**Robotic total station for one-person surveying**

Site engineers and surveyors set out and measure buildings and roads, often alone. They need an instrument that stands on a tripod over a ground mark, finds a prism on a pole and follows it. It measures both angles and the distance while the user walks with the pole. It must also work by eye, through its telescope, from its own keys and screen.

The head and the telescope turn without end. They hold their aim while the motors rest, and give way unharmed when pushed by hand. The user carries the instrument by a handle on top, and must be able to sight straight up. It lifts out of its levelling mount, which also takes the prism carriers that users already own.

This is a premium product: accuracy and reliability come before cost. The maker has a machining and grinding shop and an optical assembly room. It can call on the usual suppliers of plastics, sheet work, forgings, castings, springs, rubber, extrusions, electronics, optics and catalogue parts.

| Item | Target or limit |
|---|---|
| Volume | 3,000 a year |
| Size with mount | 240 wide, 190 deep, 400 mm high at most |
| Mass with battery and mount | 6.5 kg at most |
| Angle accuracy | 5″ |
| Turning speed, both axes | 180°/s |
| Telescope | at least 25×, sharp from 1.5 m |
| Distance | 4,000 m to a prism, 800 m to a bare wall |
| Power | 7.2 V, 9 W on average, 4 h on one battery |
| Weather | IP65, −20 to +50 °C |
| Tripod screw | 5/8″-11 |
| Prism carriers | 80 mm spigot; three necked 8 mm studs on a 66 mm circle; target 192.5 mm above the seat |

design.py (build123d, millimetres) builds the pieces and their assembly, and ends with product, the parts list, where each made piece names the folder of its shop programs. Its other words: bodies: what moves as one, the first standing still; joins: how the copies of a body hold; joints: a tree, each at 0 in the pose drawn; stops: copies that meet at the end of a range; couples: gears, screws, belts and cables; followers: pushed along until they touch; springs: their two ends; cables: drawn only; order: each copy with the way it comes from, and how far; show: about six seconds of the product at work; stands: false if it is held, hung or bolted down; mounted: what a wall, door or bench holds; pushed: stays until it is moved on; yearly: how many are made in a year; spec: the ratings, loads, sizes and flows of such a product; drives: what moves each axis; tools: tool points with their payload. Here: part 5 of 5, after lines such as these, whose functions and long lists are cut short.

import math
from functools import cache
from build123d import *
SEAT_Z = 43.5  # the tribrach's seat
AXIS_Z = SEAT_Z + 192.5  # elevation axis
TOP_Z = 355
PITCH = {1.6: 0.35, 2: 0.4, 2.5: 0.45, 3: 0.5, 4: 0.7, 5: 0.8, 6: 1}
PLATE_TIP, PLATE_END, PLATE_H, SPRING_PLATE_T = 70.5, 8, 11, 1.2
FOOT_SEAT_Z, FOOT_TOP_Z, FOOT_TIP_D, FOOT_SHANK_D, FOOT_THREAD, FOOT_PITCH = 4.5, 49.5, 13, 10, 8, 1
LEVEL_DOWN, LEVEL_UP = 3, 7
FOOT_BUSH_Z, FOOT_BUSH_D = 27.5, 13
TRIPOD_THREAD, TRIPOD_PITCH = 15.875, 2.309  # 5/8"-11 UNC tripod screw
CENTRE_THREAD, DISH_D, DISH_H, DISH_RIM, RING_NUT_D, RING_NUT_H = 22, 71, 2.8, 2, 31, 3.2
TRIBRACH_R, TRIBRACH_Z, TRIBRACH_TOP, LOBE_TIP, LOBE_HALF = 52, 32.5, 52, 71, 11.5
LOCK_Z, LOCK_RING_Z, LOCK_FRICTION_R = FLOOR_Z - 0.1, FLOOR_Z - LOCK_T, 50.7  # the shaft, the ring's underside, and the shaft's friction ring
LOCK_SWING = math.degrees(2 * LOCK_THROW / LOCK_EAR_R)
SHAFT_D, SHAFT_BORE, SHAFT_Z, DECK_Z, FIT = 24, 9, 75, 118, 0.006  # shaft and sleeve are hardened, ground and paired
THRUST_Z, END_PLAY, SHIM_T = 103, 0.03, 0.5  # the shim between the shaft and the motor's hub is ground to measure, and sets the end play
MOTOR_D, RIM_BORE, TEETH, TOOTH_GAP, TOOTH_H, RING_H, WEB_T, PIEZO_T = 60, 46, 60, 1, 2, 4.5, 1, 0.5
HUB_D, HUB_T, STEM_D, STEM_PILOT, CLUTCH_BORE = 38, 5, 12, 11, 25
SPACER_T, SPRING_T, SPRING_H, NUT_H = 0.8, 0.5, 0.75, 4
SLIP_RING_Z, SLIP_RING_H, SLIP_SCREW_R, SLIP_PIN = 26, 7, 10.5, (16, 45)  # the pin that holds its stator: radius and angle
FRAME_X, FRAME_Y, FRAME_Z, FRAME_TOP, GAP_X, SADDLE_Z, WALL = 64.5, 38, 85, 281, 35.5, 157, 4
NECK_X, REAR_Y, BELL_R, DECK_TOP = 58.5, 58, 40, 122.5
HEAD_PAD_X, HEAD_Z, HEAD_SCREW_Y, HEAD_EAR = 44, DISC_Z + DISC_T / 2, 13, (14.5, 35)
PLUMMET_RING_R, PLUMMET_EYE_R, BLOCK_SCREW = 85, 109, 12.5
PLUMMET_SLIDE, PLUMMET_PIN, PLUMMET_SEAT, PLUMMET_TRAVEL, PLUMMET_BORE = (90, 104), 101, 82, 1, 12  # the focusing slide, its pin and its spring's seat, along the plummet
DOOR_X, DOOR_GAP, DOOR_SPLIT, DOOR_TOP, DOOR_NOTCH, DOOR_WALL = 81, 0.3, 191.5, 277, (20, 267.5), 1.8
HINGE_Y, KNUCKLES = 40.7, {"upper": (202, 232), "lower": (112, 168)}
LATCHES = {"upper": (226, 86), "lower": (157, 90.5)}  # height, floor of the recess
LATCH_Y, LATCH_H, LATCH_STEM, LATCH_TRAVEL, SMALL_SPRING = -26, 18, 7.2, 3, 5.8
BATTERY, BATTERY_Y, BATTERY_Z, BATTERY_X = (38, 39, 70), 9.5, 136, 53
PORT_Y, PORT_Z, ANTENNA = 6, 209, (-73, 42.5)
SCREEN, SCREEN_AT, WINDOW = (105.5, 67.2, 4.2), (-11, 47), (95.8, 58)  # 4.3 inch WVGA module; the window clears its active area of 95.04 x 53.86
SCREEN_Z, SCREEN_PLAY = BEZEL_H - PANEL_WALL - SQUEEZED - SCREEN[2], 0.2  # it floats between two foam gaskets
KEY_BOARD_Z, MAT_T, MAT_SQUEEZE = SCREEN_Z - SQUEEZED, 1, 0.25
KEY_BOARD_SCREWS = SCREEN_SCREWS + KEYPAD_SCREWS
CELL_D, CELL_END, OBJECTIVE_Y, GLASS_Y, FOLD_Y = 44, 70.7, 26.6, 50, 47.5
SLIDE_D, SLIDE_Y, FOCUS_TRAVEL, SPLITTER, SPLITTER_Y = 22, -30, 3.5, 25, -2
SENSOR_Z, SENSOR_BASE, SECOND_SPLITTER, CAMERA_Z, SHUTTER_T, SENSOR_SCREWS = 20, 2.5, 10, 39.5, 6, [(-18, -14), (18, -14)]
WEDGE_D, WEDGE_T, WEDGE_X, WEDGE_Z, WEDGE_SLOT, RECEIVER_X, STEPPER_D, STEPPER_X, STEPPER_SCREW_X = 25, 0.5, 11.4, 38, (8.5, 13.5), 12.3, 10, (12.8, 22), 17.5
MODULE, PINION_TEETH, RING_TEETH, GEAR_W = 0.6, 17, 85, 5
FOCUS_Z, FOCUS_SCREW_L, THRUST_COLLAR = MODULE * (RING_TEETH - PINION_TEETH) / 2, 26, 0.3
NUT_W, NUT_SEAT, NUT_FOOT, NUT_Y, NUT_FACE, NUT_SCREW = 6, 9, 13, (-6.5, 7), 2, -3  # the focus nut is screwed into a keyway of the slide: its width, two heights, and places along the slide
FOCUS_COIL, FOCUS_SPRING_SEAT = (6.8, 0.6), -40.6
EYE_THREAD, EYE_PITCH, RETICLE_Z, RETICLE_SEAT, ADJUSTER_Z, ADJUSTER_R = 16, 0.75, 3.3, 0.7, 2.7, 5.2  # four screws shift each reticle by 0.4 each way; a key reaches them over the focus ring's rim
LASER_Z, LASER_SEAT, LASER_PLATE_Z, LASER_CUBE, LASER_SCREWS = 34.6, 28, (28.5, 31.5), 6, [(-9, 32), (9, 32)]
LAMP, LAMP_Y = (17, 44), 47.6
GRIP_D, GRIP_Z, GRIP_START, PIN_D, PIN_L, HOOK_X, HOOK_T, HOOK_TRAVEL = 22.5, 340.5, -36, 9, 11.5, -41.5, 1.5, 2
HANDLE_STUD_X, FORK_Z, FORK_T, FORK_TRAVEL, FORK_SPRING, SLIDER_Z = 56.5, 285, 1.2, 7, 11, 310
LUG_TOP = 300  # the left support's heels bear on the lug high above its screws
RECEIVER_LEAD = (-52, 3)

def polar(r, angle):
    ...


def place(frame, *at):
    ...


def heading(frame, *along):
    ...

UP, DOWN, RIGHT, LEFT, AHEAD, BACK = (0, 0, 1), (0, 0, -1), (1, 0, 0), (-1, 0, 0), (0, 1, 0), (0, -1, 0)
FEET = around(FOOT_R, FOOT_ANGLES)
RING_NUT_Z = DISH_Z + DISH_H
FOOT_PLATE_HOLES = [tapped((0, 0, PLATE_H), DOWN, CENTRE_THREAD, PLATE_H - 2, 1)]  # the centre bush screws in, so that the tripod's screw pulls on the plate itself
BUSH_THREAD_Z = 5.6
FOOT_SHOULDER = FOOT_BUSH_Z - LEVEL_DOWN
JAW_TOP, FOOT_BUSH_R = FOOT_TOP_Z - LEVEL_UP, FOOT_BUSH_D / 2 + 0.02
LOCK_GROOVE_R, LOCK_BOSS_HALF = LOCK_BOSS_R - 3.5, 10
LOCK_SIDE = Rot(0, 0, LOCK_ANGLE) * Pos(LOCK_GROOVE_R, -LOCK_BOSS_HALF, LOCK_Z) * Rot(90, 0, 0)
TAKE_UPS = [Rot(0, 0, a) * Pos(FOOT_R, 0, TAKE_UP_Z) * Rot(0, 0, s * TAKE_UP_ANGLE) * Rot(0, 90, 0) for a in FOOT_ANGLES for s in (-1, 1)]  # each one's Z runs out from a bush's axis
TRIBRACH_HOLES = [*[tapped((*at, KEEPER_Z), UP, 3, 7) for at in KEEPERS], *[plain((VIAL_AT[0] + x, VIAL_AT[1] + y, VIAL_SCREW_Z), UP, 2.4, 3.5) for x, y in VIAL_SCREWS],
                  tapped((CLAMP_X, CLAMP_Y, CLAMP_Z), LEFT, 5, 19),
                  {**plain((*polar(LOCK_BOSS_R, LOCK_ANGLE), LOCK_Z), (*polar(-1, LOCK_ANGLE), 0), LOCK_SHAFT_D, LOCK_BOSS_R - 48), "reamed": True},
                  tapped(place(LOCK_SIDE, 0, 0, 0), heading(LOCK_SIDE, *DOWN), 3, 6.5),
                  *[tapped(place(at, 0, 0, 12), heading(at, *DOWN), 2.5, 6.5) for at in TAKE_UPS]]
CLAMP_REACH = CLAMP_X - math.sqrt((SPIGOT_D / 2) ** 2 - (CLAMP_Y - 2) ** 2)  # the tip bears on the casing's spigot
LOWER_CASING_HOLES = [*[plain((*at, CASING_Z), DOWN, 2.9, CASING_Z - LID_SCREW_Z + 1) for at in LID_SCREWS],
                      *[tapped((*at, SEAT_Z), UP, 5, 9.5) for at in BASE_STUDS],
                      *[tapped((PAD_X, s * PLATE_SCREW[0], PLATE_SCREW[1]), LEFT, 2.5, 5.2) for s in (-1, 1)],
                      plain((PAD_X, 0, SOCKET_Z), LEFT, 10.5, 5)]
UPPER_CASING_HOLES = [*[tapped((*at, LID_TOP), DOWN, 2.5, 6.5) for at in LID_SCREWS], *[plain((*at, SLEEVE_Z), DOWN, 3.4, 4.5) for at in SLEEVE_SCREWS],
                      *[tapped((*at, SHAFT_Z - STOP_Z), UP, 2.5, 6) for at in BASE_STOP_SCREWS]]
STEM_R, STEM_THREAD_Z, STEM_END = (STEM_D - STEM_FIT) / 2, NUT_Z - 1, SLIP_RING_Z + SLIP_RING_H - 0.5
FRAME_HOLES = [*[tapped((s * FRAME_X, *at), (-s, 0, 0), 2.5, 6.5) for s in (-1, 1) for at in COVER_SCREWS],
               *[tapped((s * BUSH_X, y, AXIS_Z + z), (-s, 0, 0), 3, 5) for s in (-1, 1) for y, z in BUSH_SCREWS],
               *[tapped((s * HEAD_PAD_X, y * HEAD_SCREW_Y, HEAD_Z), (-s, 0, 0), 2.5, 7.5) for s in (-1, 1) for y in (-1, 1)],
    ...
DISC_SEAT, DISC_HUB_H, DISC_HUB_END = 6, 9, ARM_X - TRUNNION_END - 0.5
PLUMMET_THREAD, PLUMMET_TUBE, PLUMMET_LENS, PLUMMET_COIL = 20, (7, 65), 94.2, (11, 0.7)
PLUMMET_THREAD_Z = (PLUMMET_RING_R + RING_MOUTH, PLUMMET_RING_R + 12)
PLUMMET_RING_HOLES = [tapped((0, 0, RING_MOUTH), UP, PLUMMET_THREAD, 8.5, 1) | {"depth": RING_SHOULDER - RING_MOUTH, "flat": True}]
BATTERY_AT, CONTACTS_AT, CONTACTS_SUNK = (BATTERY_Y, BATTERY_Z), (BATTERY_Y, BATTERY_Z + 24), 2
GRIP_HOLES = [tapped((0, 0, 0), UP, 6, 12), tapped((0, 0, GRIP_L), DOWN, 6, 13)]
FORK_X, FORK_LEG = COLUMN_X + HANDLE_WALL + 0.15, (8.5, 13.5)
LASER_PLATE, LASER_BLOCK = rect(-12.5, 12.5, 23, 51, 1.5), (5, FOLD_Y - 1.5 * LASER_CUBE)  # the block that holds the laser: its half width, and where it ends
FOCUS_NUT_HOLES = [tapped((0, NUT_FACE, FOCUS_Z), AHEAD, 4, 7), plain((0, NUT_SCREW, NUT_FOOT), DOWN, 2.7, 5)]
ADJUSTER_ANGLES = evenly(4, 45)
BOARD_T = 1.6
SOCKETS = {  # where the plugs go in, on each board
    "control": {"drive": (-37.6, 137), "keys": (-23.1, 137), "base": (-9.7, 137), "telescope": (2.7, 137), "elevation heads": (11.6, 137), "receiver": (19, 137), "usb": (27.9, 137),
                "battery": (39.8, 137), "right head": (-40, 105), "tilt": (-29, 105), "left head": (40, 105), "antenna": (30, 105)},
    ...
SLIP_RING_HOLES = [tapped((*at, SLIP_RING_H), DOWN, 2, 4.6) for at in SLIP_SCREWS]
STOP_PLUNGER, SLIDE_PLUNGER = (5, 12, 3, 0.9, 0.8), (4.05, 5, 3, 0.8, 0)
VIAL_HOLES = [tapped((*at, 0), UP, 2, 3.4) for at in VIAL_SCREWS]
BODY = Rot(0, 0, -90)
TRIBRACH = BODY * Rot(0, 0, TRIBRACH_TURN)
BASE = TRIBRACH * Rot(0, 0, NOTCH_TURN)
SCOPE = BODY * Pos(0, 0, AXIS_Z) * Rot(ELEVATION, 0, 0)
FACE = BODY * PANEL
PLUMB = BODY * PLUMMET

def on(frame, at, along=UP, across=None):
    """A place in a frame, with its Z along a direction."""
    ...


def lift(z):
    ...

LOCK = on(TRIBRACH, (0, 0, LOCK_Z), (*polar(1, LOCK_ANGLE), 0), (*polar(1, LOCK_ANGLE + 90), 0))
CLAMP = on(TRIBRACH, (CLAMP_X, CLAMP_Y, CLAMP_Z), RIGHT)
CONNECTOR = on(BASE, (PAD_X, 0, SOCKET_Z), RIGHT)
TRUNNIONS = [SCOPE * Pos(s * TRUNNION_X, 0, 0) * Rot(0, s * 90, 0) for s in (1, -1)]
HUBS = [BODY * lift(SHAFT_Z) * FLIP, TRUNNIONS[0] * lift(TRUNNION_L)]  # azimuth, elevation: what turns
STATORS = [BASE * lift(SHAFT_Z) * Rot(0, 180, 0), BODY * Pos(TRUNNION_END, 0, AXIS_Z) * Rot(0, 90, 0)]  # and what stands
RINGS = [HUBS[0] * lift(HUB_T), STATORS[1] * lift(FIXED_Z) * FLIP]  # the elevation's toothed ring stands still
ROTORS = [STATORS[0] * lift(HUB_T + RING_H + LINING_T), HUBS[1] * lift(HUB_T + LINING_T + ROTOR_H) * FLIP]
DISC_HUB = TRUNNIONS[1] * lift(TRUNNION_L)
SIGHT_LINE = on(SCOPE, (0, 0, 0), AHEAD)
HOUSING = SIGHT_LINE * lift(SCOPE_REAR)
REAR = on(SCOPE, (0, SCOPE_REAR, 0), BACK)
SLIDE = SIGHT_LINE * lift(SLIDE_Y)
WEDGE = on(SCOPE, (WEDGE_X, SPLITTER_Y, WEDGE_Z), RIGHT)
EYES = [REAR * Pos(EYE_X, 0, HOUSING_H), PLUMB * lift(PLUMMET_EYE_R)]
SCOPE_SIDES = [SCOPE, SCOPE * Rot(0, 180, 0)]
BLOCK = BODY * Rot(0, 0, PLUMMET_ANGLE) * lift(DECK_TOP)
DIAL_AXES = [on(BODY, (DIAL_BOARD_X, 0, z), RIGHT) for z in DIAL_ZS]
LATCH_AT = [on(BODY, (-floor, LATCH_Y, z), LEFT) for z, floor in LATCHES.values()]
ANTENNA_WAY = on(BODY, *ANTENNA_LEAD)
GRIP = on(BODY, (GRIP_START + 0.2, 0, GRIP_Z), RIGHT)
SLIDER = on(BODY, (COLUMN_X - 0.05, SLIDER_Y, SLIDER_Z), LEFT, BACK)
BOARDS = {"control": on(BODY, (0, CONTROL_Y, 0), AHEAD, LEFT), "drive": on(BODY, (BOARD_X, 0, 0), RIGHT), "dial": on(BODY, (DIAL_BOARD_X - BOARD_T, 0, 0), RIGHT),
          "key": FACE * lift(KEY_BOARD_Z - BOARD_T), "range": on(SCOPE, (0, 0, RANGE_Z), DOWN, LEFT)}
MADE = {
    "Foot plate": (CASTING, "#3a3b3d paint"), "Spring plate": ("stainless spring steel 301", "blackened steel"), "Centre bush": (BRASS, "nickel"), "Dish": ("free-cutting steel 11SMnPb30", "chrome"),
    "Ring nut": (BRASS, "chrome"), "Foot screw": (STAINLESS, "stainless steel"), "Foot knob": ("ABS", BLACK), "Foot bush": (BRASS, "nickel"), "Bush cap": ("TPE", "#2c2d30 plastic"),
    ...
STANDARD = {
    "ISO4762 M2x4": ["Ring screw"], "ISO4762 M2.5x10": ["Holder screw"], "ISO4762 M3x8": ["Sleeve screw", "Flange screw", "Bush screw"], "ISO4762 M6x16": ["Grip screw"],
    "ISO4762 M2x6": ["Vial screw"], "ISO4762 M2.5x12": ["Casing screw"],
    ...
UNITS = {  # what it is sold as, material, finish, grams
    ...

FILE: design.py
    "Wire seal": ("single-wire seal for a 4 mm bore and a 1.2 mm lead", "silicone", "black rubber", 0.06),
    "Remote receiver": ("infrared receiver module for the prism pole's remote, 3.3 V 20 mA", "PC", "#26262a plastic", 14),
}


def thread(male, d, pitch, start, end):
    return {"male": male, "d": d, "pitch": pitch, "from": list(start), "to": list(end)}


def threads_of(holes):
    return [thread(False, h["tap"], h["pitch"], h["at"], [round(a + b * h["tap_depth"], 3) for a, b in zip(h["at"], h["along"])]) for h in holes if "tap" in h]


def axial(male, d, pitch, start, end):
    return [thread(male, d, pitch, (0, 0, start), (0, 0, end))]


THREADS = {
    "Foot plate": threads_of(FOOT_PLATE_HOLES), "Circular vial": threads_of(VIAL_HOLES), "Upper casing": threads_of(UPPER_CASING_HOLES),
    "Centre bush": axial(True, CENTRE_THREAD, 1, BUSH_THREAD_Z, RING_NUT_Z + 2 * RING_NUT_H) + axial(False, TRIPOD_THREAD, TRIPOD_PITCH, 0.5, RING_NUT_Z + 2 * RING_NUT_H),
    "Ring nut": axial(False, CENTRE_THREAD, 1, 0, RING_NUT_H), "Foot screw": axial(True, FOOT_THREAD, FOOT_PITCH, FOOT_SHOULDER + 2, FOOT_TOP_Z),
    "Foot bush": axial(False, FOOT_THREAD, FOOT_PITCH, FOOT_BUSH_Z, JAW_TOP), "Clamp screw": axial(True, 5, PITCH[5], -CLAMP_REACH, 3),
    "Tribrach body": threads_of(TRIBRACH_HOLES), "Stud": axial(True, 5, PITCH[5], 1.6, 6.5), "Lower casing": threads_of(LOWER_CASING_HOLES),
    "Motor hub": axial(True, STEM_D, 0.75, STEM_THREAD_Z, SLIP_RING_Z - 0.3), "Preload nut": axial(False, STEM_D, 0.75, 0, NUT_H),
    "Plummet mount": axial(True, PLUMMET_THREAD, 1, *PLUMMET_THREAD_Z), "Plummet ring": threads_of(PLUMMET_RING_HOLES),
    "Focus screw": axial(True, 4, PITCH[4], 5.6, FOCUS_SCREW_L), "Focus nut": threads_of(FOCUS_NUT_HOLES),
    "Eyepiece tube": axial(True, EYE_THREAD, EYE_PITCH, 5.3, 9), "Eyepiece cell": axial(False, EYE_THREAD, EYE_PITCH, 0, 5.2),
    "Handle stud": axial(True, 5, PITCH[5], -7.5, -1.6), "Frame": threads_of(FRAME_HOLES), "Grip": threads_of(GRIP_HOLES), "Grip pin": axial(True, 6, PITCH[6], -9, -2),
    "Slip ring stator": threads_of(SLIP_RING_HOLES), "Stop plunger": axial(True, STOP_PLUNGER[0], PITCH[5], -STOP_PLUNGER[1], 0),
}
PIECES = {name: {"folder": name.lower().replace(" ", "_"), "material": material, "finish": finish} for name, (material, finish) in MADE.items()}
PIECES |= {name: {"bought": size} for size, names in STANDARD.items() for name in names}
PIECES |= {name: dict(zip(("bought", "material", "finish", "grams"), unit)) for name, unit in UNITS.items()}
PIECES["Wave washer"]["flexible"] = True
for name in ("Bezel screw", "Access screw", "Sight screw", "Keeper screw", "Reticle cover screw", "Vial screw", "Reticle adjusting screw"):
    PIECES[name] |= {"material": "stainless steel", "finish": "stainless steel"}
for name in ("Cover screw", "Rear cover screw", "Telescope cover screw", "Casing screw", "Plate screw", "Strap screw"):
    PIECES[name] |= {"material": "stainless steel", "finish": "blackened steel"}
for name, threads in THREADS.items():
    PIECES[name]["threads"] = threads


def of(name, *numbers):
    return [f"{name}-{n}" for n in numbers or [1]]


def first(name, count):
    return of(name, *range(1, count + 1))


def each(number, *names):
    return [f"{name}-{number}" for name in names]


def joint(name, kind, parent, child, frame, span=None, along=UP, **words):
    return {"name": name, "type": kind, "on": parent, "moves": child, "at": place(frame, 0, 0, 0), "axis": heading(frame, *along), **({"range": span} if span else {}), **words}


def put(copies, frame=BODY, way=UP, travel=40, **words):
    return {"put": copies, "from": heading(frame, *way), "travel": travel, **words}


def slid(copies, frame, *moves):
    return {"put": copies, "path": [heading(frame, *move) for move in moves]}


def group(name, start, *steps):
    return {"group": name, "steps": [{"put": start}, *steps]}


EYEPIECES = ("eyepiece", "plummet eyepiece")
BODIES = {
    "foot": [*each(1, "Foot plate", "Spring plate", "Centre bush", "Dish"), *first("Ring nut", 2)],
    **{f"foot screw {k}": each(k, "Foot screw", "Foot knob", "Travel washer", "Travel screw") for k in (1, 2, 3)},
    "tribrach": [*each(1, "Tribrach body", "Circular vial", "Vial cushion", "Lock retaining screw", "Clamp collar"), *first("Take-up screw", 6),
                 *[c for k in (1, 2, 3) for c in each(k, "Foot bush", "Bush cap", "Keeper washer", "Keeper screw", "Vial screw")]],
    "lock knob": each(1, "Lock shaft", "Lock knob", "Lock friction ring"), "lock ring": of("Lock ring"), "clamp screw": each(1, "Clamp screw", "Clamp knob"),
    "base": [*each(1, "Lower casing", "Casing gasket", "Upper casing", "Azimuth seal", "Strap screw", "Plate screw", "Plummet window", "Connector plate", "Base socket", "Connector cap", "Sleeve", "Thrust bearing race", "Thrust bearing balls", "Encoder disc", "Intermediate disc", "Drive lining",
                   "Clutch lining", "Fixed disc", "Motor bearing outer", "Stop holder", "Stop plunger", "Plunger ball", "Stop pin", "Slip ring stator", "Slip ring pin"),
             *first("Casing screw", 4), *first("Stud", 3), *first("Sleeve screw", 4), *first("Holder screw", 2)],
    "frame": [*each(1, "Thrust bearing washer", "Azimuth shaft", "Hub shim", "Motor hub", "Toothed ring", "Piezo ring", "Motor bearing inner", "Spring spacer", "Preload spring", "Preload nut", "Slip ring rotor", "Frame", "Slip ring arm", "Arm screw",
                    "Tilt sensor", "Drive board", "Control board", "Saddle cap", "Prism block", "Plummet prism", "Plummet tube", "Plummet mount", "Plummet glass", "Plummet spring",
                    "Plummet ring seal", "Plummet neck seal", "Right gasket", "Left gasket", "Rear gasket",
                    "Right cover", "Left cover", "Rear cover", "Dial board", "Trigger key", "Power key", "Battery contacts", "USB sockets", "Antenna", "Panel gasket", "Back shell", "Bezel gasket", "Bezel", "Screen", "Light pipe", "Key mat",
                    "Key board", "Stylus", "Left inner support", "Left outer support", "Remote receiver", "Battery gasket", "Door gasket", "Beeper vent", "Wave washer", "Bearing spacer", "Handle stud", "Pin bracket"),
              *of("Latch spring", 3), *each(2, "Eyepiece tube", "Reticle cell", "Reticle"), *of("Reticle adjusting screw", 5, 6, 7, 8),
              *each(2, "Toothed ring", "Piezo ring", "Fixed disc", "Motor bearing outer", "Stop holder", "Stop plunger", "Plunger ball", "Stop pin", "Slip ring stator"), *of("Holder screw", 3, 4),
              *[c for name, count in {"Hub screw": 3, "Ring screw": 8, "Slip ring screw": 2, "Flange screw": 3, "Azimuth read head": 2, "Azimuth head screw": 4, "Trunnion bush": 2, "Trunnion bearing outer": 2, "Bush screw": 8,
                                      "Elevation read head": 2, "Elevation head screw": 4, "Access screw": 2, "Tilt sensor screw": 2, "Tilt sensor dowel": 2, "Drive board screw": 4, "Control board screw": 4, "Block screw": 2,
                                      "Cover screw": 12, "Rear cover screw": 4, "Dial board screw": 4, "Dial encoder": 2, "Dial ring": 2, "Dial seal": 2, "Catch cup": 2, "Wire seal": 2, "Hinge pin": 4, "Neck screw": 7, "Insert": 6, "Bezel screw": 6,
                                      "Screen gasket": 2, "Key board screw": len(KEY_BOARD_SCREWS), "Lug screw": 2, "Support screw": 2, "Pin bracket screw": 2}.items() for c in first(name, count)]],
    "telescope": [*each(1, "Telescope body", "Cable bush", "Disc hub", "Objective cell", "Objective flint", "Objective crown", "Lens spacer", "Objective front lens", "Front glass", "Laser prism", "Beam splitter",
                        "Sensor block", "Second splitter", "Tracking camera", "Shutter", "Range receiver", "Laser mount", "Laser", "Reference pick-off", "Laser mirror", "Tracking laser",
                        "Attenuator motor", "Range board", "Focus spring", "Prism housing", "Erecting prism", "Reticle cover", "Eyepiece tube", "Reticle cell", "Reticle"), *of("Hub screw", *range(4, 10)),
                  *each(2, "Encoder disc", "Motor hub", "Intermediate disc", "Drive lining", "Clutch lining", "Motor bearing inner", "Spring spacer", "Preload spring", "Preload nut", "Slip ring rotor"),
                  *[c for name, count in {"Trunnion": 2, "Trunnion screw": 8, "Trunnion bearing inner": 2, "Telescope gasket": 2, "Telescope cover": 2, "Telescope cover screw": 8, "Sight": 2, "Sight screw": 2, "Lamp": 2, "Laser mount screw": 2,
                                          "Laser jack screw": 4, "Sensor block screw": 2, "Attenuator screw": 2, "Reticle adjusting screw": 4, "Range board screw": 4, "Housing screw": 3, "Reticle cover screw": 2}.items() for c in first(name, count)]],
    "attenuator": each(1, "Attenuator shaft", "Grey wedge"),
    "focus ring": of("Focus ring"), "focus screw": each(1, "Focus screw", "Focus seal"), "focus slide": [*each(1, "Focus slide", "Focus lens", "Focus nut", "Focus nut screw"), *first("Slide plunger", 2), *first("Slide plunger ball", 2)],
    "plummet ring": of("Plummet ring"), "plummet slide": each(1, "Plummet slide", "Plummet pin", "Plummet objective"),
    **{name: each(k, "Eyepiece cell", "Eyepiece lens", "Eyepiece ring") for k, name in enumerate(EYEPIECES, 1)},
    "elevation dial": each(1, "Dial", "Dial encoder shaft"), "azimuth dial": each(2, "Dial", "Dial encoder shaft"),
    **{f"{door} door": [f"{door.title()} door-1", *of("Latch spring", k)] for k, door in enumerate(LATCHES, 1)},
    **{f"{door} latch": each(k, "Latch", "Latch bolt", "Latch screw") for k, door in enumerate(LATCHES, 1)},
    "battery": of("Battery"), "hook": each(1, "Hook", "Release button"),
    "handle": each(1, "Grip", "Grip washer", "Grip pin", "Grip screw", "Handle bracket", "Right inner support", "Right outer support", "Fork spring"), "fork": each(1, "Fork", "Slider", "Slider screw"),
}

THREAD_LOCK = {  # what turns, shakes or closes a hole is set with thread lock
    "Azimuth shaft-1": first("Hub screw", 3) + first("Flange screw", 3), "Trunnion-1": of("Hub screw", 4, 5, 6), "Trunnion-2": of("Hub screw", 7, 8, 9), "Telescope body-1": first("Trunnion screw", 8),
    "Motor hub-1": first("Ring screw", 4), "Fixed disc-2": of("Ring screw", 5, 6, 7, 8), "Lower casing-1": first("Stud", 3) + each(1, "Plate screw", "Strap screw"), "Frame-1": [*first("Access screw", 2), "Handle stud-1", *first("Pin bracket screw", 2)],
    "Foot plate-1": of("Centre bush"), "Upper casing-1": first("Casing screw", 4), "Laser mount-1": first("Laser jack screw", 4), "Focus slide-1": of("Focus nut screw"),
    "Grip-1": each(1, "Grip pin", "Grip screw"), **{f"Stop holder-{k}": each(k, "Stop pin", "Stop plunger") for k in (1, 2)}, **{f"Foot screw-{k}": of("Travel screw", k) for k in (1, 2, 3)},
}
JOINS = [[a, b, how] for how, pairs in {
    "press": [*[each(k, "Foot knob", "Foot screw") for k in (1, 2, 3)], *[(c, "Tribrach body-1") for c in first("Foot bush", 3) + first("Bush cap", 3)],
              *[(f"{a}-{k}", f"{b}-{k}") for a, b in (("Dial", "Dial encoder shaft"), ("Eyepiece ring", "Eyepiece cell")) for k in (1, 2)],
              *[(c, "Left cover-1") for c in (*first("Hinge pin", 4), "Wire seal-2")], *[(c, "Back shell-1") for c in (*first("Insert", 6), "Stylus-1")],
              *[each(k, "Trunnion bearing inner", "Trunnion") for k in (1, 2)], *[(c, "Frame-1") for c in first("Tilt sensor dowel", 2)], *[(c, "Focus slide-1") for c in first("Slide plunger", 2)],
              *[(f"{a}-1", f"{b}-1") for a, b in (("Lock knob", "Lock shaft"), ("Clamp knob", "Clamp screw"), ("Connector cap", "Base socket"), ("Wire seal", "Frame"), ("Cable bush", "Telescope body"),
                                                  ("Trigger key", "Right cover"), ("Power key", "Right cover"),
                                                  ("Slip ring pin", "Fixed disc"), ("Plummet pin", "Plummet slide"))]],
    "glue": [*[(screw, piece) for piece, screws in THREAD_LOCK.items() for screw in screws], *[(c, "Left cover-1") for c in first("Catch cup", 2)], ("Azimuth seal-1", "Upper casing-1"),
             ("Connector plate-1", "Lower casing-1"), ("Prism housing-1", "Telescope body-1"), ("Saddle cap-1", "Frame-1"),  # bedded in a sealant that peels off
             ("Screen gasket-1", "Bezel-1"), ("Screen gasket-2", "Screen-1"),  # self-adhesive on one side
             *[(f"{a}-{k}", f"{b}-{k}") for k in (1, 2) for a, b in (("Clutch lining", "Intermediate disc"), ("Preload nut", "Motor hub"), ("Reticle", "Reticle cell"),
                                                                    ("Eyepiece lens", "Eyepiece cell"), ("Lamp", "Telescope cover"))],
             ("Encoder disc-2", "Disc hub-1"), ("Slip ring rotor-2", "Disc hub-1"), ("Eyepiece tube-2", "Plummet mount-1"), *[(c, "Right cover-1") for c in first("Dial ring", 2)],
             *[(f"{a}-1", f"{b}-1") for a, b in (("Door gasket", "Left cover"), ("Beeper vent", "Right cover"), ("Clamp collar", "Tribrach body"), ("Plummet window", "Lower casing"), ("Thrust bearing race", "Sleeve"), ("Encoder disc", "Sleeve"), ("Plummet prism", "Prism block"),
                                                 ("Plummet tube", "Plummet mount"), ("Plummet mount", "Frame"), ("Plummet glass", "Plummet mount"), ("Plummet objective", "Plummet slide"), ("Antenna", "Left cover"), ("Battery contacts", "Left cover"),
                                                 ("USB sockets", "Left cover"), ("Base socket", "Connector plate"), ("Slip ring rotor", "Motor hub"), ("Lock retaining screw", "Tribrach body"), ("Light pipe", "Bezel"),
                                                 ("Objective cell", "Telescope body"), ("Objective flint", "Objective cell"), ("Objective front lens", "Objective cell"), ("Front glass", "Objective cell"), ("Laser prism", "Front glass"),
                                                 ("Beam splitter", "Telescope body"), ("Second splitter", "Sensor block"), ("Tracking camera", "Sensor block"), ("Shutter", "Sensor block"), ("Range receiver", "Sensor block"),
                                                 ("Grey wedge", "Attenuator shaft"), ("Reference pick-off", "Laser mount"), ("Tracking laser", "Laser mirror"),
                                                 ("Laser", "Laser mount"), ("Laser mirror", "Laser mount"), ("Focus lens", "Focus slide"), ("Erecting prism", "Prism housing"), ("Eyepiece tube", "Prism housing"),
                                                 ("Remote receiver", "Left inner support"), ("Release button", "Hook"))]],
    "solder": [(c, "Dial board-1") for c in first("Dial encoder", 2)],
    "weld": [("Right outer support-1", "Right inner support-1")],  # ultrasonic; its energy director is drawn melted away
}.items() for a, b in pairs]

HINGE = BODY * Pos(-DOOR_X - DOOR_GAP, HINGE_Y, DOOR_SPLIT)
DOOR_SWING, FOCUS_TURN = 85, 360 * FOCUS_TRAVEL / PITCH[4] * PINION_TEETH / RING_TEETH
FOOT_TURNS = [-360 * LEVEL_UP / FOOT_PITCH, 360 * LEVEL_DOWN / FOOT_PITCH]

JOINTS = [
    joint("foot screw 1", "hinge", "foot", "foot screw 1", TRIBRACH * Pos(*FEET[0], PLATE_H), FOOT_TURNS, holds_by=["Spring plate-1", "Foot screw-1"]),
    *[joint(f"foot screw {k}", "hinge", "foot", f"foot screw {k}", TRIBRACH * Pos(*FEET[k - 1], PLATE_H)) for k in (2, 3)],
    joint("level", "slide", "foot", "tribrach", TRIBRACH * lift(TRIBRACH_Z), [-LEVEL_DOWN, LEVEL_UP]),
    joint("lock", "hinge", "tribrach", "lock knob", LOCK * lift(LOCK_GROOVE_R - 3), [0, 180], holds_by=each(1, "Lock friction ring", "Tribrach body")),
    joint("lock ring", "hinge", "tribrach", "lock ring", TRIBRACH * lift(LOCK_Z), [0, LOCK_SWING]),
    joint("clamp", "screw", "tribrach", "clamp screw", CLAMP, [0, 20 * 360], pitch=PITCH[5], comes_out=True),
    joint("lift out", "slide", "tribrach", "base", BASE * lift(SEAT_Z), [0, 20], comes_out=True, after={"lock": 180, "clamp": 720}, holds_by="hand"),
    joint("azimuth", "hinge", "base", "frame", BODY * lift(THRUST_Z)),
    joint("elevation", "hinge", "frame", "telescope", SCOPE, along=RIGHT),
    joint("attenuator", "hinge", "telescope", "attenuator", WEDGE),
    joint("focus", "hinge", "telescope", "focus ring", HOUSING, [-FOCUS_TURN, FOCUS_TURN]),
    joint("focus screw", "hinge", "telescope", "focus screw", HOUSING * Pos(0, -FOCUS_Z, 0)),
    joint("focus slide", "slide", "telescope", "focus slide", SLIDE, [-FOCUS_TRAVEL, FOCUS_TRAVEL]),
    joint("plummet focus", "screw", "frame", "plummet ring", PLUMB * lift(PLUMMET_RING_R), [-360 * PLUMMET_TRAVEL, 360 * PLUMMET_TRAVEL], pitch=1),
    joint("plummet slide", "slide", "frame", "plummet slide", PLUMB * lift(PLUMMET_LENS), [-PLUMMET_TRAVEL, PLUMMET_TRAVEL]),
    *[joint(name, "screw", parent, name, at, [-180, 6 * 360], pitch=EYE_PITCH, comes_out=True) for name, parent, at in zip(EYEPIECES, ("telescope", "frame"), EYES)],
    *[joint(name, "hinge", "frame", name, at, holds_by=each(k, "Dial encoder shaft", "Dial encoder")) for k, (name, at) in enumerate(zip(("elevation dial", "azimuth dial"), DIAL_AXES), 1)],
    *[joint(f"{door} door", "hinge", "frame", f"{door} door", HINGE, [0, DOOR_SWING], DOWN, after={f"{door} latch": LATCH_TRAVEL}, holds_by="hand") for door in LATCHES],
    *[joint(f"{door} latch", "slide", f"{door} door", f"{door} latch", at, [0, LATCH_TRAVEL], RIGHT) for door, at in zip(LATCHES, LATCH_AT)],
    joint("battery", "slide", "frame", "battery", on(BODY, (-BATTERY_X, *BATTERY_AT), LEFT), [0, 40], comes_out=True, after={"lower latch": LATCH_TRAVEL, "lower door": DOOR_SWING}),
    joint("hook", "slide", "frame", "hook", BODY * Pos(HOOK_X, 0, GRIP_Z), [0, HOOK_TRAVEL], AHEAD),
    joint("handle", "slide", "frame", "handle", GRIP, [0, 110], comes_out=True, after={"hook": HOOK_TRAVEL, "fork": FORK_TRAVEL}),
    joint("fork", "slide", "handle", "fork", SLIDER, [0, FORK_TRAVEL], LEFT),
]


def motor_steps(k, frame):
    """The stack of one ultrasonic motor, after its hub."""
    return [group(f"rotor {k}", each(k, "Intermediate disc", "Drive lining"), put(of("Clutch lining", k), ROTORS[k - 1])), put([f"@rotor {k}"], frame),
            put([f"@stator {k}"], frame), put(each(k, "Motor bearing outer", "Motor bearing inner"), frame),
            put(of("Spring spacer", k), frame), put(of("Preload spring", k), frame), put(of("Preload nut", k), frame),
            group(f"stop {k}", of("Stop holder", k), put(each(k, "Stop plunger", "Plunger ball"), frame, AHEAD), put(of("Stop pin", k), frame, BACK)), put([f"@stop {k}"], frame), put(of("Holder screw", 2 * k - 1, 2 * k), frame)]


def ring_steps(k):
    at = RINGS[k - 1]
    return [put(each(k, "Toothed ring", "Piezo ring"), at), put(of("Ring screw", *range(4 * k - 3, 4 * k + 1)), at)]


def eyepiece_steps(k):
    at = EYES[k - 1]
    adjusters = [put(of("Reticle adjusting screw", 4 * k - 3 + n), at * Rot(0, 0, a), RIGHT, 8) for n, a in enumerate(ADJUSTER_ANGLES)]
    return [group(f"reticle {k}", of("Reticle cell", k), put(of("Reticle", k), at)), put(of("Eyepiece tube", k), at), put([f"@reticle {k}"], at),
            group(f"cell {k}", of("Eyepiece cell", k), put(of("Eyepiece lens", k), at, DOWN), put(of("Eyepiece ring", k), at)), put([f"@cell {k}"], at), *adjusters]


def door_steps(k, door):
    at = LATCH_AT[k - 1]
    return [group(f"{door} door", of(f"{door.title()} door"), put(of("Latch", k), at), put(of("Latch spring", k), at, DOWN), put(of("Latch bolt", k), at, DOWN), put(of("Latch screw", k), at, DOWN)),
            slid([f"@{door} door"], BODY, (0, 1.17, 0), (-40, 0, 0)), put(of("Hinge pin", 2 * k - 1), way=DOWN, travel=13), put(of("Hinge pin", 2 * k), travel=13)]


ORDER = [
    {"put": of("Frame")}, put(first("Access screw", 2), way=BACK), put(of("Handle stud")), put(of("Wire seal")),
    group("base", of("Upper casing"), put(of("Azimuth seal")), put(of("Sleeve")), put(first("Sleeve screw", 4), way=DOWN), put(of("Encoder disc")), put(each(1, "Thrust bearing race", "Thrust bearing balls", "Thrust bearing washer")),
          put(of("Azimuth shaft"), travel=60), put(of("Hub shim"), way=DOWN), put(of("Motor hub"), way=DOWN), put(first("Hub screw", 3), way=DOWN), *ring_steps(1),
          group("stator 1", of("Fixed disc"), put(of("Slip ring pin"), way=DOWN)), *motor_steps(1, STATORS[0]),
          put(each(1, "Slip ring stator", "Slip ring rotor"), way=DOWN),
          group("lower casing", of("Lower casing"), put(of("Plummet window")), put(first("Stud", 3), way=DOWN), put(of("Connector plate"), CONNECTOR), put(of("Base socket"), CONNECTOR),
                put(of("Connector cap"), CONNECTOR), put(each(1, "Plate screw", "Strap screw"), CONNECTOR)),
          put(of("Casing gasket"), way=DOWN), put(["@lower casing"], way=DOWN), put(first("Casing screw", 4), way=DOWN)),
    put(["@base"], way=DOWN, travel=60), put(first("Flange screw", 3), travel=60), put(of("Azimuth read head"), way=RIGHT), put(of("Azimuth read head", 2), way=LEFT),
    put(of("Azimuth head screw", 1, 2), way=RIGHT), put(of("Azimuth head screw", 3, 4), way=LEFT),
    group("prism block", of("Prism block"), put(of("Plummet prism"))), put(["@prism block"], travel=60), put(first("Block screw", 2), travel=60),
    group("plummet", of("Plummet mount"), put(of("Plummet glass"), PLUMB, DOWN), put(of("Plummet tube"), PLUMB, DOWN), put(each(1, "Plummet ring seal", "Plummet neck seal"), PLUMB)), put(["@plummet"], PLUMB, travel=90),
    put(of("Saddle cap")),
    group("left support", of("Left inner support"), put(of("Remote receiver"), way=LEFT)), put(["@left support"], way=RIGHT, travel=12), put(first("Lug screw", 2), way=LEFT),
    group("grip", of("Grip"), put(of("Grip washer"), way=LEFT), put(of("Grip pin"), way=LEFT)),
    put(["@grip"], way=RIGHT, travel=30), slid(of("Hook"), BODY, (0, HOOK_TRAVEL - 0.2, 0), (-6, 0, 0), (0, 1.1, 0), (-24, 0, 0)), put(of("Latch spring", 3), way=LEFT), put(of("Release button"), way=BACK),
    put(of("Pin bracket"), way=LEFT), put(first("Pin bracket screw", 2), way=LEFT),
    put(of("Left outer support"), way=LEFT), put(first("Support screw", 2), way=RIGHT),
    put(of("Right inner support"), way=RIGHT, travel=30), slid(of("Fork"), BODY, (0, FORK_TRAVEL, 0), (30, 0, 0)), put(of("Slider"), way=LEFT), put(of("Slider screw"), way=RIGHT), put(of("Fork spring"), way=RIGHT),
    put(of("Handle bracket"), way=RIGHT), put(of("Grip screw"), way=RIGHT), put(of("Right outer support"), way=RIGHT),
    group("telescope", of("Telescope body"), put(of("Cable bush"), SCOPE, LEFT),
          group("objective", of("Objective cell"), put(each(1, "Objective flint", "Objective crown"), SIGHT_LINE, travel=50), put(of("Lens spacer"), SIGHT_LINE), put(of("Objective front lens"), SIGHT_LINE),
                group("glass", of("Front glass"), put(of("Laser prism"), SIGHT_LINE, DOWN)), put(["@glass"], SIGHT_LINE)),
          put(["@objective"], SIGHT_LINE, travel=50), put(of("Beam splitter"), SCOPE, travel=50),
          group("receivers", of("Sensor block"), *[put(of(name), SCOPE) for name in ("Second splitter", "Shutter", "Range receiver", "Tracking camera")],
                group("attenuator", each(1, "Attenuator motor", "Attenuator shaft"), put(of("Grey wedge"), WEDGE, DOWN)), put(["@attenuator"], SCOPE), put(first("Attenuator screw", 2), SCOPE)),
          put(["@receivers"], SCOPE), put(first("Sensor block screw", 2), SCOPE),
          put(of("Range board"), SCOPE, DOWN), put(first("Range board screw", 4), SCOPE, DOWN),
          group("laser", of("Laser mount"), put(of("Laser"), SCOPE, BACK), *[put(of(name), SCOPE) for name in ("Reference pick-off", "Laser mirror", "Tracking laser")], put(first("Laser jack screw", 4), SCOPE)),
          put(["@laser"], SCOPE), put(first("Laser mount screw", 2), SCOPE),
          group("slide", of("Focus slide"), put(of("Focus lens"), SLIDE), *[put(each(k, "Slide plunger", "Slide plunger ball"), SLIDE, AHEAD) for k in (1, 2)]),
          put(["@slide"], REAR), put(of("Focus nut"), SCOPE), put(of("Focus nut screw"), SCOPE), put(of("Focus spring"), SCOPE),
          group("focus screw", of("Focus screw"), put(of("Focus seal"), HOUSING)), put(["@focus screw"], REAR), put(of("Focus ring"), REAR),
          group("housing", of("Prism housing"), put(of("Erecting prism"), HOUSING)), put(["@housing"], REAR), put(first("Housing screw", 3), REAR),
          *eyepiece_steps(1), put(of("Reticle cover"), REAR), put(first("Reticle cover screw", 2), REAR),
          *[step for k, at in enumerate(SCOPE_SIDES, 1) for step in (group(f"hood {k}", of("Telescope cover", k), put(of("Lamp", k), at, BACK, 12), put(of("Sight", k), at), put(of("Sight screw", k), at)),
                                                                    put(of("Telescope gasket", k), at), put([f"@hood {k}"], at), put(of("Telescope cover screw", *range(4 * k - 3, 4 * k + 1)), at))]),
    put(["@telescope"], SCOPE, AHEAD, 130),
    *[step for k, (at, shim) in enumerate(zip(TRUNNIONS, ("Wave washer", "Bearing spacer")), 1)
      for step in (put(of("Trunnion", k), at), put(of("Trunnion screw", *range(4 * k - 3, 4 * k + 1)), at), put(each(k, "Trunnion bearing outer", "Trunnion bearing inner"), at), put(of(shim), at),
                   put(of("Trunnion bush", k), at), put(of("Bush screw", *range(4 * k - 3, 4 * k + 1)), at))],
    put(of("Motor hub", 2), way=RIGHT), put(of("Hub screw", 4, 5, 6), way=RIGHT), group("stator 2", of("Fixed disc", 2), *ring_steps(2)), *motor_steps(2, STATORS[1]),
    group("encoder", of("Disc hub"), put(of("Encoder disc", 2), way=LEFT)), put(["@encoder"], way=LEFT), put(of("Hub screw", 7, 8, 9), way=LEFT),
    put(first("Elevation read head", 2), way=LEFT), put(first("Elevation head screw", 4), way=LEFT), put(each(2, "Slip ring stator", "Slip ring rotor"), way=LEFT), put(of("Slip ring arm"), way=LEFT),
    put([*first("Slip ring screw", 2), "Arm screw-1"], way=LEFT), put(first("Tilt sensor dowel", 2), way=LEFT), put(of("Tilt sensor"), way=LEFT), put(first("Tilt sensor screw", 2), way=LEFT),
    put(of("Drive board"), way=RIGHT), put(first("Drive board screw", 4), way=RIGHT), put(of("Control board"), way=AHEAD), put(first("Control board screw", 4), way=AHEAD),
    group("right cover", of("Right cover"), put(each(1, "Trigger key", "Power key"), way=LEFT), put(of("Beeper vent"), way=LEFT),
          group("dial board", of("Dial board"), *[put(each(k, "Dial encoder", "Dial encoder shaft"), way=RIGHT) for k in (1, 2)]), put(["@dial board"], way=LEFT),
          put(first("Dial board screw", 4), way=LEFT), put(first("Dial seal", 2), way=RIGHT), put(first("Dial ring", 2), way=RIGHT), put(first("Dial", 2), way=RIGHT)),
    put(of("Right gasket"), way=RIGHT), put(["@right cover"], way=RIGHT), put(first("Cover screw", 6), way=RIGHT),
    group("left cover", of("Left cover"), put(each(1, "Battery contacts", "USB sockets"), way=RIGHT), put(first("Catch cup", 2), way=RIGHT), put(each(1, "Battery gasket", "Door gasket"), way=LEFT),
          put(of("Antenna")), put(of("Wire seal", 2), ANTENNA_WAY, DOWN, 9)),
    put(of("Left gasket"), way=LEFT), put(["@left cover"], way=LEFT), put(of("Cover screw", *range(7, 13)), way=LEFT), put(of("Battery"), way=LEFT, travel=50), *door_steps(1, "upper"), *door_steps(2, "lower"),
    put(of("Plummet spring"), PLUMB), group("plummet slide", of("Plummet slide"), put(of("Plummet objective"), PLUMB, DOWN)), put(["@plummet slide"], PLUMB), put(of("Plummet pin"), PLUMB, RIGHT, 8),
    put(of("Plummet ring"), PLUMB), *eyepiece_steps(2),
    put(of("Panel gasket"), FACE), group("shell", of("Back shell"), put(first("Insert", 6), FACE)), put(["@shell"], FACE), put(first("Neck screw", 7), FACE),
    group("bezel", of("Bezel"), put(of("Light pipe"), FACE), put(of("Screen gasket"), FACE, DOWN), put(each(1, "Screen", "Key mat"), FACE, DOWN), put(of("Screen gasket", 2), FACE, DOWN),
          put(of("Key board"), FACE, DOWN), put(first("Key board screw", len(KEY_BOARD_SCREWS)), FACE, DOWN)),
    put(of("Bezel gasket"), FACE), put(["@bezel"], FACE), put(first("Bezel screw", 6), FACE), put(of("Stylus"), FACE, RIGHT),
    # The rear cover goes on last, when every lead is plugged into the control board
    put(of("Rear gasket"), way=AHEAD), put(of("Rear cover"), way=AHEAD), put(first("Rear cover screw", 4), way=AHEAD),
    group("tribrach", of("Tribrach body"), put(of("Vial cushion")), put(of("Circular vial")), put(first("Vial screw", 3), way=DOWN), put(first("Bush cap", 3))), put(["@tribrach"], way=DOWN),
    put(of("Lock ring"), way=DOWN, turn={"at": (0, 0, LOCK_Z), "axis": UP, "angle": LOCK_SWING}), put(first("Keeper washer", 3), way=DOWN), put(first("Keeper screw", 3), way=DOWN),
    group("lock shaft", of("Lock shaft"), put(of("Lock friction ring"), LOCK)), put(["@lock shaft"], LOCK), put(of("Lock retaining screw"), TRIBRACH * LOCK_SIDE, travel=8), put(of("Lock knob"), LOCK),
    put(of("Clamp collar"), CLAMP), group("clamp", of("Clamp screw"), put(of("Clamp knob"), CLAMP)), put(["@clamp"], CLAMP),
    group("foot", of("Foot plate"), put(of("Centre bush"), way=DOWN), put(first("Foot screw", 3)), put(of("Spring plate"), travel=50), put(of("Dish")), put(of("Ring nut")), put(of("Ring nut", 2)),
          *[put(first(name, 3)) for name in ("Foot knob", "Foot bush", "Travel washer", "Travel screw")]),
    put(["@foot"], way=DOWN), *[put(of("Take-up screw", k), TRIBRACH * at, travel=8) for k, at in enumerate(TAKE_UPS, 1)],
]


def via(frame, *points):
    return [Vector(place(frame, *at)) for at in points]


def plug(board, name, side=1):
    """The last stretch of a cable, down into its socket; side is -1 under the board."""
    return via(BOARDS[board], *[(*SOCKETS[board][name], BOARD_T * (side > 0) + side * z) for z in (6, 1)])


def round_control_board(name):
    """From the frame's tunnel round the nearer long edge of the control board."""
    (x, y), s = SOCKETS["control"][name], 1 if SOCKETS["control"][name][1] > 120 else -1
    return via(BOARDS["control"], (x, y + s * 11.4, -3), (x, y + s * 11.4, 6), (x, y + s * 5.7, 12.4)) + plug("control", name)


def cable(body, d, colour, points):
    ways = [(points[min(k + 1, len(points) - 1)] - at).normalized() + (at - points[k - 1]).normalized() if 0 < k < len(points) - 1 else points[1] - at if k == 0 else at - points[-2]
            for k, at in enumerate(points)]
    return {"d": d, "finish": f"{colour} plastic", "through": [[body, [round(v, 2) for v in at], [round(v, 3) for v in way.normalized()]] for at, way in zip(points, ways)]}


LEAD_WAY = [(5.4, 2.2), (3.7, 4.4), (3.1, 8)]  # from a rotor's bore through its stem's notch: radius, and depth below the stem's end


def up_the_shaft(y):
    return via(BLOCK, (-3.1, y, SHAFT_Z + 4 - DECK_TOP), (-3.1, y, -20), (-3.1, y, -2), (-5.5, y, 3), (-12, y * 1.5, 7), (-22, y * 3, 11))


def down_the_left_upright(y, x, name):
    lane = 148.4 - 1.5 * (x + 46) / 2
    return via(BODY, (-58.5, y, 193), (-52.5, y, 188.5), (x, y, 181), (x, y, 166), (x + 1, (y + 22) / 2, 153), (x + 7, 27, lane)) + round_control_board(name)


# Supply: the battery's 7.2 V (3.6 A at most, 5 A fuse) goes to the control board, which makes 5 V 1.4 A for the read heads, the tilt sensor, the range board and, through a
#   resettable fuse, the USB host socket, and 3.3 V 0.8 A for its processor, the radio, the receiver and the panel. The base socket brings in the same 7.2 V over two pairs of the
#   azimuth slip ring's ways; from 6 V up it opens the two transistors that lie back to back in the battery's lead.
# Motors: 7.2 V, switched on the control board, 0.9 A each at full torque and 1.1 A off tune. A phase of the piezo ring is 12 nF and takes 0.39 A at 130 V and 40 kHz; on the drive board
#   a gapped transformer of 1:25 tunes that out, so that its current-limited bridge gives only the 2.5 W of work, with 0.6 A. Unpowered, the motors hold by friction: they are the brakes.
# Encoders and sensors: two read heads an axis and the tilt sensor go to serial inputs of the control board; dials and trigger go to the drive board, and the power key through it to the control board.
# Telescope: 5 V 0.75 A and a serial pair cross the elevation slip ring to the range board, which drives both lasers, the shutter, the grey wedge and the lamps and reads the receiver
#   and the camera. The ranging laser's monitor diode holds it at 2.4 mW.
#   The range is the phase of the laser's 150 MHz, of which 0.36 degrees are 1 mm, less the phase through the reference fibre.
# Stop: the instrument has no stop button, and the clutches slip under a hand. The power key starts the 3.3 V; the processor holds that on, and switches the 5 V and the motors' rail. Off, it draws 10 microamperes.
# Leads are threaded with their contacts crimped on, and these are then clicked into their plugs. The leads of the covers and the panel have a service loop of 80, which is left off
CABLES = [
    cable("frame", 1.8, "red", via(BODY, (7 - BATTERY_X, *CONTACTS_AT), (-43.5, BATTERY_Y + 2, 159), (-42, 16, 153), (-40.5, 28, 148.6)) + round_control_board("battery")),
    cable("frame", 1.8, "grey", plug("drive", "control")[::-1] + via(BODY, (65, 19, 150), (61, 26.5, 150), (52.8, 28.5, 149), (43, 31, 148.4)) + round_control_board("drive")),
    cable("frame", 1.8, "grey", plug("key", "control", -1)[::-1] + via(BODY, (12, -45, 129), (20, -15, 140), (23.8, 20, 147.5)) + round_control_board("keys")),
    cable("frame", 0.3, "orange", via(FACE, (-10, SCREEN_AT[1] + SCREEN[1] / 2, SCREEN_Z + 1), (-10, 82.5, KEY_BOARD_Z + 1), (*SOCKETS["key"]["screen"], KEY_BOARD_Z + 0.6))),
    cable("frame", 1.5, "grey", plug("dial", "drive", -1)[::-1] + via(BODY, (74.5, -15, 114), (74, 0, 129), (67.5, 12, 141.5)) + plug("drive", "dials")),
    cable("frame", 1.1, "white", via(HUBS[0], (*polar(24, 30), HUB_T - PIEZO_T), (*polar(19.5, 30), HUB_T / 2), (*polar(12, 30), HUB_T / 2), (*polar(4.8, 30), HUB_T / 2), (*polar(1.8, 20), 0.2))
          + up_the_shaft(1.2) + via(BODY, (40, 25, 139), (52.8, 27, 141), (63, 27, 139), (66.5, 27, 131)) + plug("drive", "azimuth")),
    cable("frame", 1.1, "white", via(BODY, (62.55, -16.8, AXIS_Z - 24.9), (62.6, -20, 204), (64.5, -25.5, 188), (66, -27, 173)) + plug("drive", "elevation")),
    cable("base", 1.6, "black", via(CONNECTOR, (0, 0, -6)) + via(BASE, (39, 0, 59), (34, 0, 54), (28, 0, 49.6), (20, 0, 48), (12.5, 0, 47.8))),
    cable("frame", 1.3, "black", via(HUBS[0], *[(0, -r, STEM_END - z) for r, z in LEAD_WAY], (1.5, -2.9, STEM_END - 17)) + up_the_shaft(-1.2) + via(BODY, (11, 28, 144)) + round_control_board("base")),
    *[cable("frame", 1.2, "blue", via(BODY, (s * 46, 5, HEAD_Z + 5), (s * 49, 8, HEAD_Z + 5.5), (s * 49.5, 16, HEAD_Z + 5), (s * 44, 27, 102.5), (s * 40.5, 37, 100.5)) + round_control_board(name))
      for s, name in ((1, "right head"), (-1, "left head"))],
    cable("frame", 1.2, "blue", via(BODY, (-60, -10, AXIS_Z + 28), (-60, -15, AXIS_Z + 26.5), (-60, -25, AXIS_Z + 14), (-60, -25, AXIS_Z - 14), (-60, -15, AXIS_Z - 26.5), (-60, -10, AXIS_Z - 28))),
    cable("frame", 1.2, "blue", via(BODY, (-60, -5, AXIS_Z - 39), (-60, -9, AXIS_Z - 40.4), (-60, -15.5, AXIS_Z - 40.4)) + down_the_left_upright(-18, -42, "elevation heads")),
    cable("frame", 1.2, "blue", via(BODY, (-46, 0, 174.5), (-45.5, 0, 168), (-43, 0, 155), (-36, 8, 146), (-12, 27, 141), (22, 36, 129), (30, 38.5, 112), (29.5, 41, 99)) + round_control_board("tilt")),
    cable("frame", 1.5, "black", via(BODY, (-63, -9.2, AXIS_Z - 9.2), (-63, -15, AXIS_Z - 16), (-62.5, -20.5, 207)) + down_the_left_upright(-20.3, -44, "telescope")),
    cable("frame", 1.5, "grey", via(BODY, (-71, PORT_Y, PORT_Z - 6), (-67.5, 3, 202), (-65.5, -6, 200), (-63, -15, 198)) + down_the_left_upright(-19, -46.5, "usb")),
    cable("frame", 1.2, "green", via(BODY, (-54, 12, LUG_TOP + 6), (-53.5, 8, LUG_TOP + 5), (-52.5, 4, LUG_TOP), *[(*RECEIVER_LEAD, z) for z in (289, 282, 275)], (-51.5, 6, 268), (-51, 15, 263), (-51, 25, 255), (-51, 26, 218),
                                     (-51, 19.2, 207), (-51, 19.1, 197)) + down_the_left_upright(18, -44, "receiver")[1:]),
    cable("frame", 1.1, "black", via(BODY, (*ANTENNA, FRAME_TOP - 10.6), (-73.8, 41, FRAME_TOP - 13.8), (-73.1, 36.6, FRAME_TOP - 14.7), (-69.2, 31.4, FRAME_TOP - 14.7), (-67, 27, 261), (-66, 23, 240), (-63, 16.5, 206),
                                     (-58.5, 20.5, 193), (-52.5, 20.5, 188.5), (-47, 20.5, 181), (-47, 21, 160), (-45, 25, 125), (-38, 31, 105), (-32.5, 38.5, 100)) + round_control_board("antenna")),
    cable("telescope", 1.5, "black", via(DISC_HUB, *[(0, r, DISC_HUB_END - z) for r, z in LEAD_WAY]) + via(SCOPE, (-40, 0, 0), (-26, 0, 0), (-21, 0, -4), (-20.5, -1, -16), (-20.5, -3, -28), (-18.5, -4, -37), (-12, -4, -39)) + plug("range", "control")),
    cable("telescope", 1, "orange", via(SCOPE, (-7, SPLITTER_Y, CAMERA_Z + 2), (-14, -1, 39), (-18.6, 2, 26), (-18.6, 3, 8), (-18.6, 3, -12), (-18.6, 3, -28), (-18, 4, -36), (-12, 4, -38.5)) + plug("range", "camera")),
    cable("telescope", 1, "white", via(SCOPE, (RECEIVER_X + 9, -1, 29.5), (24.3, -1, 27), (24.7, -1, 21), (22, 0, 10), (21, 0, -12), (21, 1, -28), (19.5, 4, -36), (14.5, 4, -38.5)) + plug("range", "receiver")),
    cable("telescope", 1, "black", via(SCOPE, (RECEIVER_X + 9, -3.5, 27), (23.5, -3.5, 24), (23, -3, 18), (19.5, -2, 8), (18.6, -2, -12), (18.6, -1.5, -28), (17, 0.5, -38), (8, 3, -40)) + plug("range", "echo")),
    cable("telescope", 1, "grey", via(SCOPE, (8.5, -5.5, 36.5), (8.5, -7.5, 41), (9, -14, 42), (13, -18, 39), (21, -14.5, 33), (25.3, -7, 24), (23.5, -5, 12), (23, -5, -12), (23, -5, -28), (21.5, -7, -36), (17, -10, -38.5)) + plug("range", "shutter")),

    cable("telescope", 1, "red", via(SCOPE, (0, LASER_BLOCK[1] - 18.5, LASER_Z), (2, 15, LASER_Z), (12, 10, 30), (17, 8.5, 19), (18, 4, 8), (18.4, 1, -6), (20.5, -3.5, -18), (20.5, -4, -28), (19, -4, -36), (14.5, -3, -38.5)) + plug("range", "laser")),
    cable("telescope", 0.9, "blue", via(SCOPE, (LASER_CUBE / 2, FOLD_Y - LASER_CUBE, LASER_Z), (8, 40.5, 35.5), (11, 33, 38), (9.5, 20, 42), (8.6, 5, 45), (8.5, -1, 43), (8.5, SPLITTER_Y, 36.5))),  # the reference fibre
    cable("telescope", 1, "green", via(SCOPE, (STEPPER_X[1], SPLITTER_Y, WEDGE_Z), (25.8, -0.5, 34.5), (26, 1.5, 24), (23.5, 1.5, 12), (23.2, 1.5, -12), (23.2, 0.5, -28), (22.5, -5, -39), (18, -17, -42), (13.5, -25, -39)) + plug("range", "attenuator")),
    cable("telescope", 1, "white", via(SCOPE, (-1.5, LASER_BLOCK[1] - 18.5, LASER_Z + 1.5), (0, 14.5, LASER_Z + 1.5), (12, 12, 32), (19.5, 9.5, 20), (20.5, 4.5, 8), (20.5, 4.3, -12), (20.5, 4.3, -28), (17.5, 9, -40), (10, 18, -42), (6, 22.3, -39))
          + plug("range", "monitor")),
    cable("telescope", 1, "red", via(SCOPE, (0, FOLD_Y, 44.5), (-1, 45.5, 48.5), (-6, 38, 49), (-17, 20, 38), (-22, 8, 24), (-23, 4.5, 8), (-23, 4, -12), (-23, 4, -28), (-21, 8, -37), (-15.5, 11.5, -38.5)) + plug("range", "tracker")),
    cable("telescope", 1, "yellow", via(SCOPE, (LAMP[0], LAMP_Y, LAMP[1]), (LAMP[0], 38, LAMP[1]), (21, 20, 38), (24, 10, 28), (23.5, 5, 14), (23, 4, -12), (23, 4, -28), (21, 8, -37), (15.5, 11.5, -38.5)) + plug("range", "upper lamp")),
    cable("telescope", 1, "yellow", via(SCOPE, (-LAMP[0], LAMP_Y, -LAMP[1]), (-LAMP[0], 36, -LAMP[1]), (-15, 26, -41)) + plug("range", "lower lamp")),
]

product = {
    "name": "Robotic total station", "yearly": 3000, "pieces": PIECES, "bodies": BODIES, "joins": JOINS, "joints": JOINTS, "order": ORDER, "cables": CABLES,
    # There is no separate brake: a motor without current holds by its own friction
    "drives": [{"joint": name, "by": each(k, "Toothed ring", "Intermediate disc"), "rated": 0.5, "peak": 0.6, "speed": 180, "brake": True} for k, name in enumerate(("azimuth", "elevation"), 1)]
    + [{"joint": "attenuator", "by": each(1, "Attenuator motor", "Attenuator shaft"), "rated": 0.0002, "peak": 0.0002, "speed": 1800}],
    "tools": [{"on": "Front glass-1", "at": place(SIGHT_LINE, 0, 0, CELL_END), "payload_kg": 0}],
    "couples": [{"follows": "level", "drive": "foot screw 1", "ratio": -FOOT_PITCH / 360, "between": each(1, "Foot bush", "Foot screw")},
                *[{"follows": f"foot screw {k}", "drive": "level", "ratio": -360 / FOOT_PITCH, "between": each(k, "Foot screw", "Foot bush")} for k in (2, 3)],
                {"follows": "focus screw", "drive": "focus", "ratio": RING_TEETH / PINION_TEETH, "between": each(1, "Focus screw", "Focus ring")},
                {"follows": "focus slide", "drive": "focus screw", "ratio": -PITCH[4] / 360, "between": each(1, "Focus nut", "Focus screw")}],
    "followers": [{"joint": "lock ring", "between": each(1, "Lock ring", "Lock shaft"), "pushed": True}, {"joint": "plummet slide", "between": each(1, "Plummet pin", "Plummet ring"), "toward": 1}],
    "stops": [*[{"joint": "lock", "at": angle, "between": each(1, "Lock shaft", "Tribrach body")} for angle in (0, 180)],
              {"joint": "level", "at": -LEVEL_DOWN, "between": each(1, "Foot bush", "Foot screw")}, {"joint": "level", "at": LEVEL_UP, "between": each(1, "Foot bush", "Travel washer")},
              *[{"joint": "focus slide", "at": s * FOCUS_TRAVEL, "between": each(1, "Focus nut", "Telescope body")} for s in (-1, 1)]],
    "springs": [*[{"copy": f"Latch spring-{k}", "from": [f"{door} latch", place(at, 2.5, 0, -5)], "to": [f"{door} door", place(at, 2.5 + SMALL_SPRING, 0, -5)]} for k, (door, at) in enumerate(zip(LATCHES, LATCH_AT), 1)],
                {"copy": "Latch spring-3", "from": ["hook", place(BODY, HOOK_X, 5.6, GRIP_Z)], "to": ["frame", place(BODY, HOOK_X, 5.6 + SMALL_SPRING, GRIP_Z)]},
                {"copy": "Plummet spring-1", "from": ["frame", place(PLUMB, 0, 0, PLUMMET_SEAT)], "to": ["plummet slide", place(PLUMB, 0, 0, PLUMMET_SLIDE[0])]},
                {"copy": "Focus spring-1", "from": ["telescope", place(SCOPE, 0, FOCUS_SPRING_SEAT, FOCUS_Z)], "to": ["focus slide", place(SCOPE, 0, SLIDE_Y + NUT_FACE, FOCUS_Z)]},
                {"copy": "Fork spring-1", "from": ["fork", place(BODY, FORK_X + FORK_T / 2, 13.5, FORK_Z + 7)], "to": ["handle", place(BODY, FORK_X + FORK_T / 2, 13.5 + FORK_SPRING, FORK_Z + 7)]}],
    "show": [{"move": {"azimuth": 75, "elevation": 20}, "seconds": 1.2}, {"move": {"focus": 120, "attenuator": 140}, "seconds": 0.6}, {"light": True, "seconds": 0.5},
             {"move": {"azimuth": 255, "elevation": 155}, "seconds": 1.6}, {"move": {"azimuth": 215, "elevation": 170}, "seconds": 1.2, "steady": True}, {"move": {"azimuth": 0, "elevation": 0, "focus": 0, "attenuator": 0}, "seconds": 1.6}],
    "stands": False, "mounted": of("Foot plate"),
    "spec": {"grams": 5800, "size": [172, 212, TOP_Z], "volts": 7.2, "watts": 9, "ip": 65, "run_hours": 4, "mates": [["Centre bush-1", "5/8-11"]]},
}
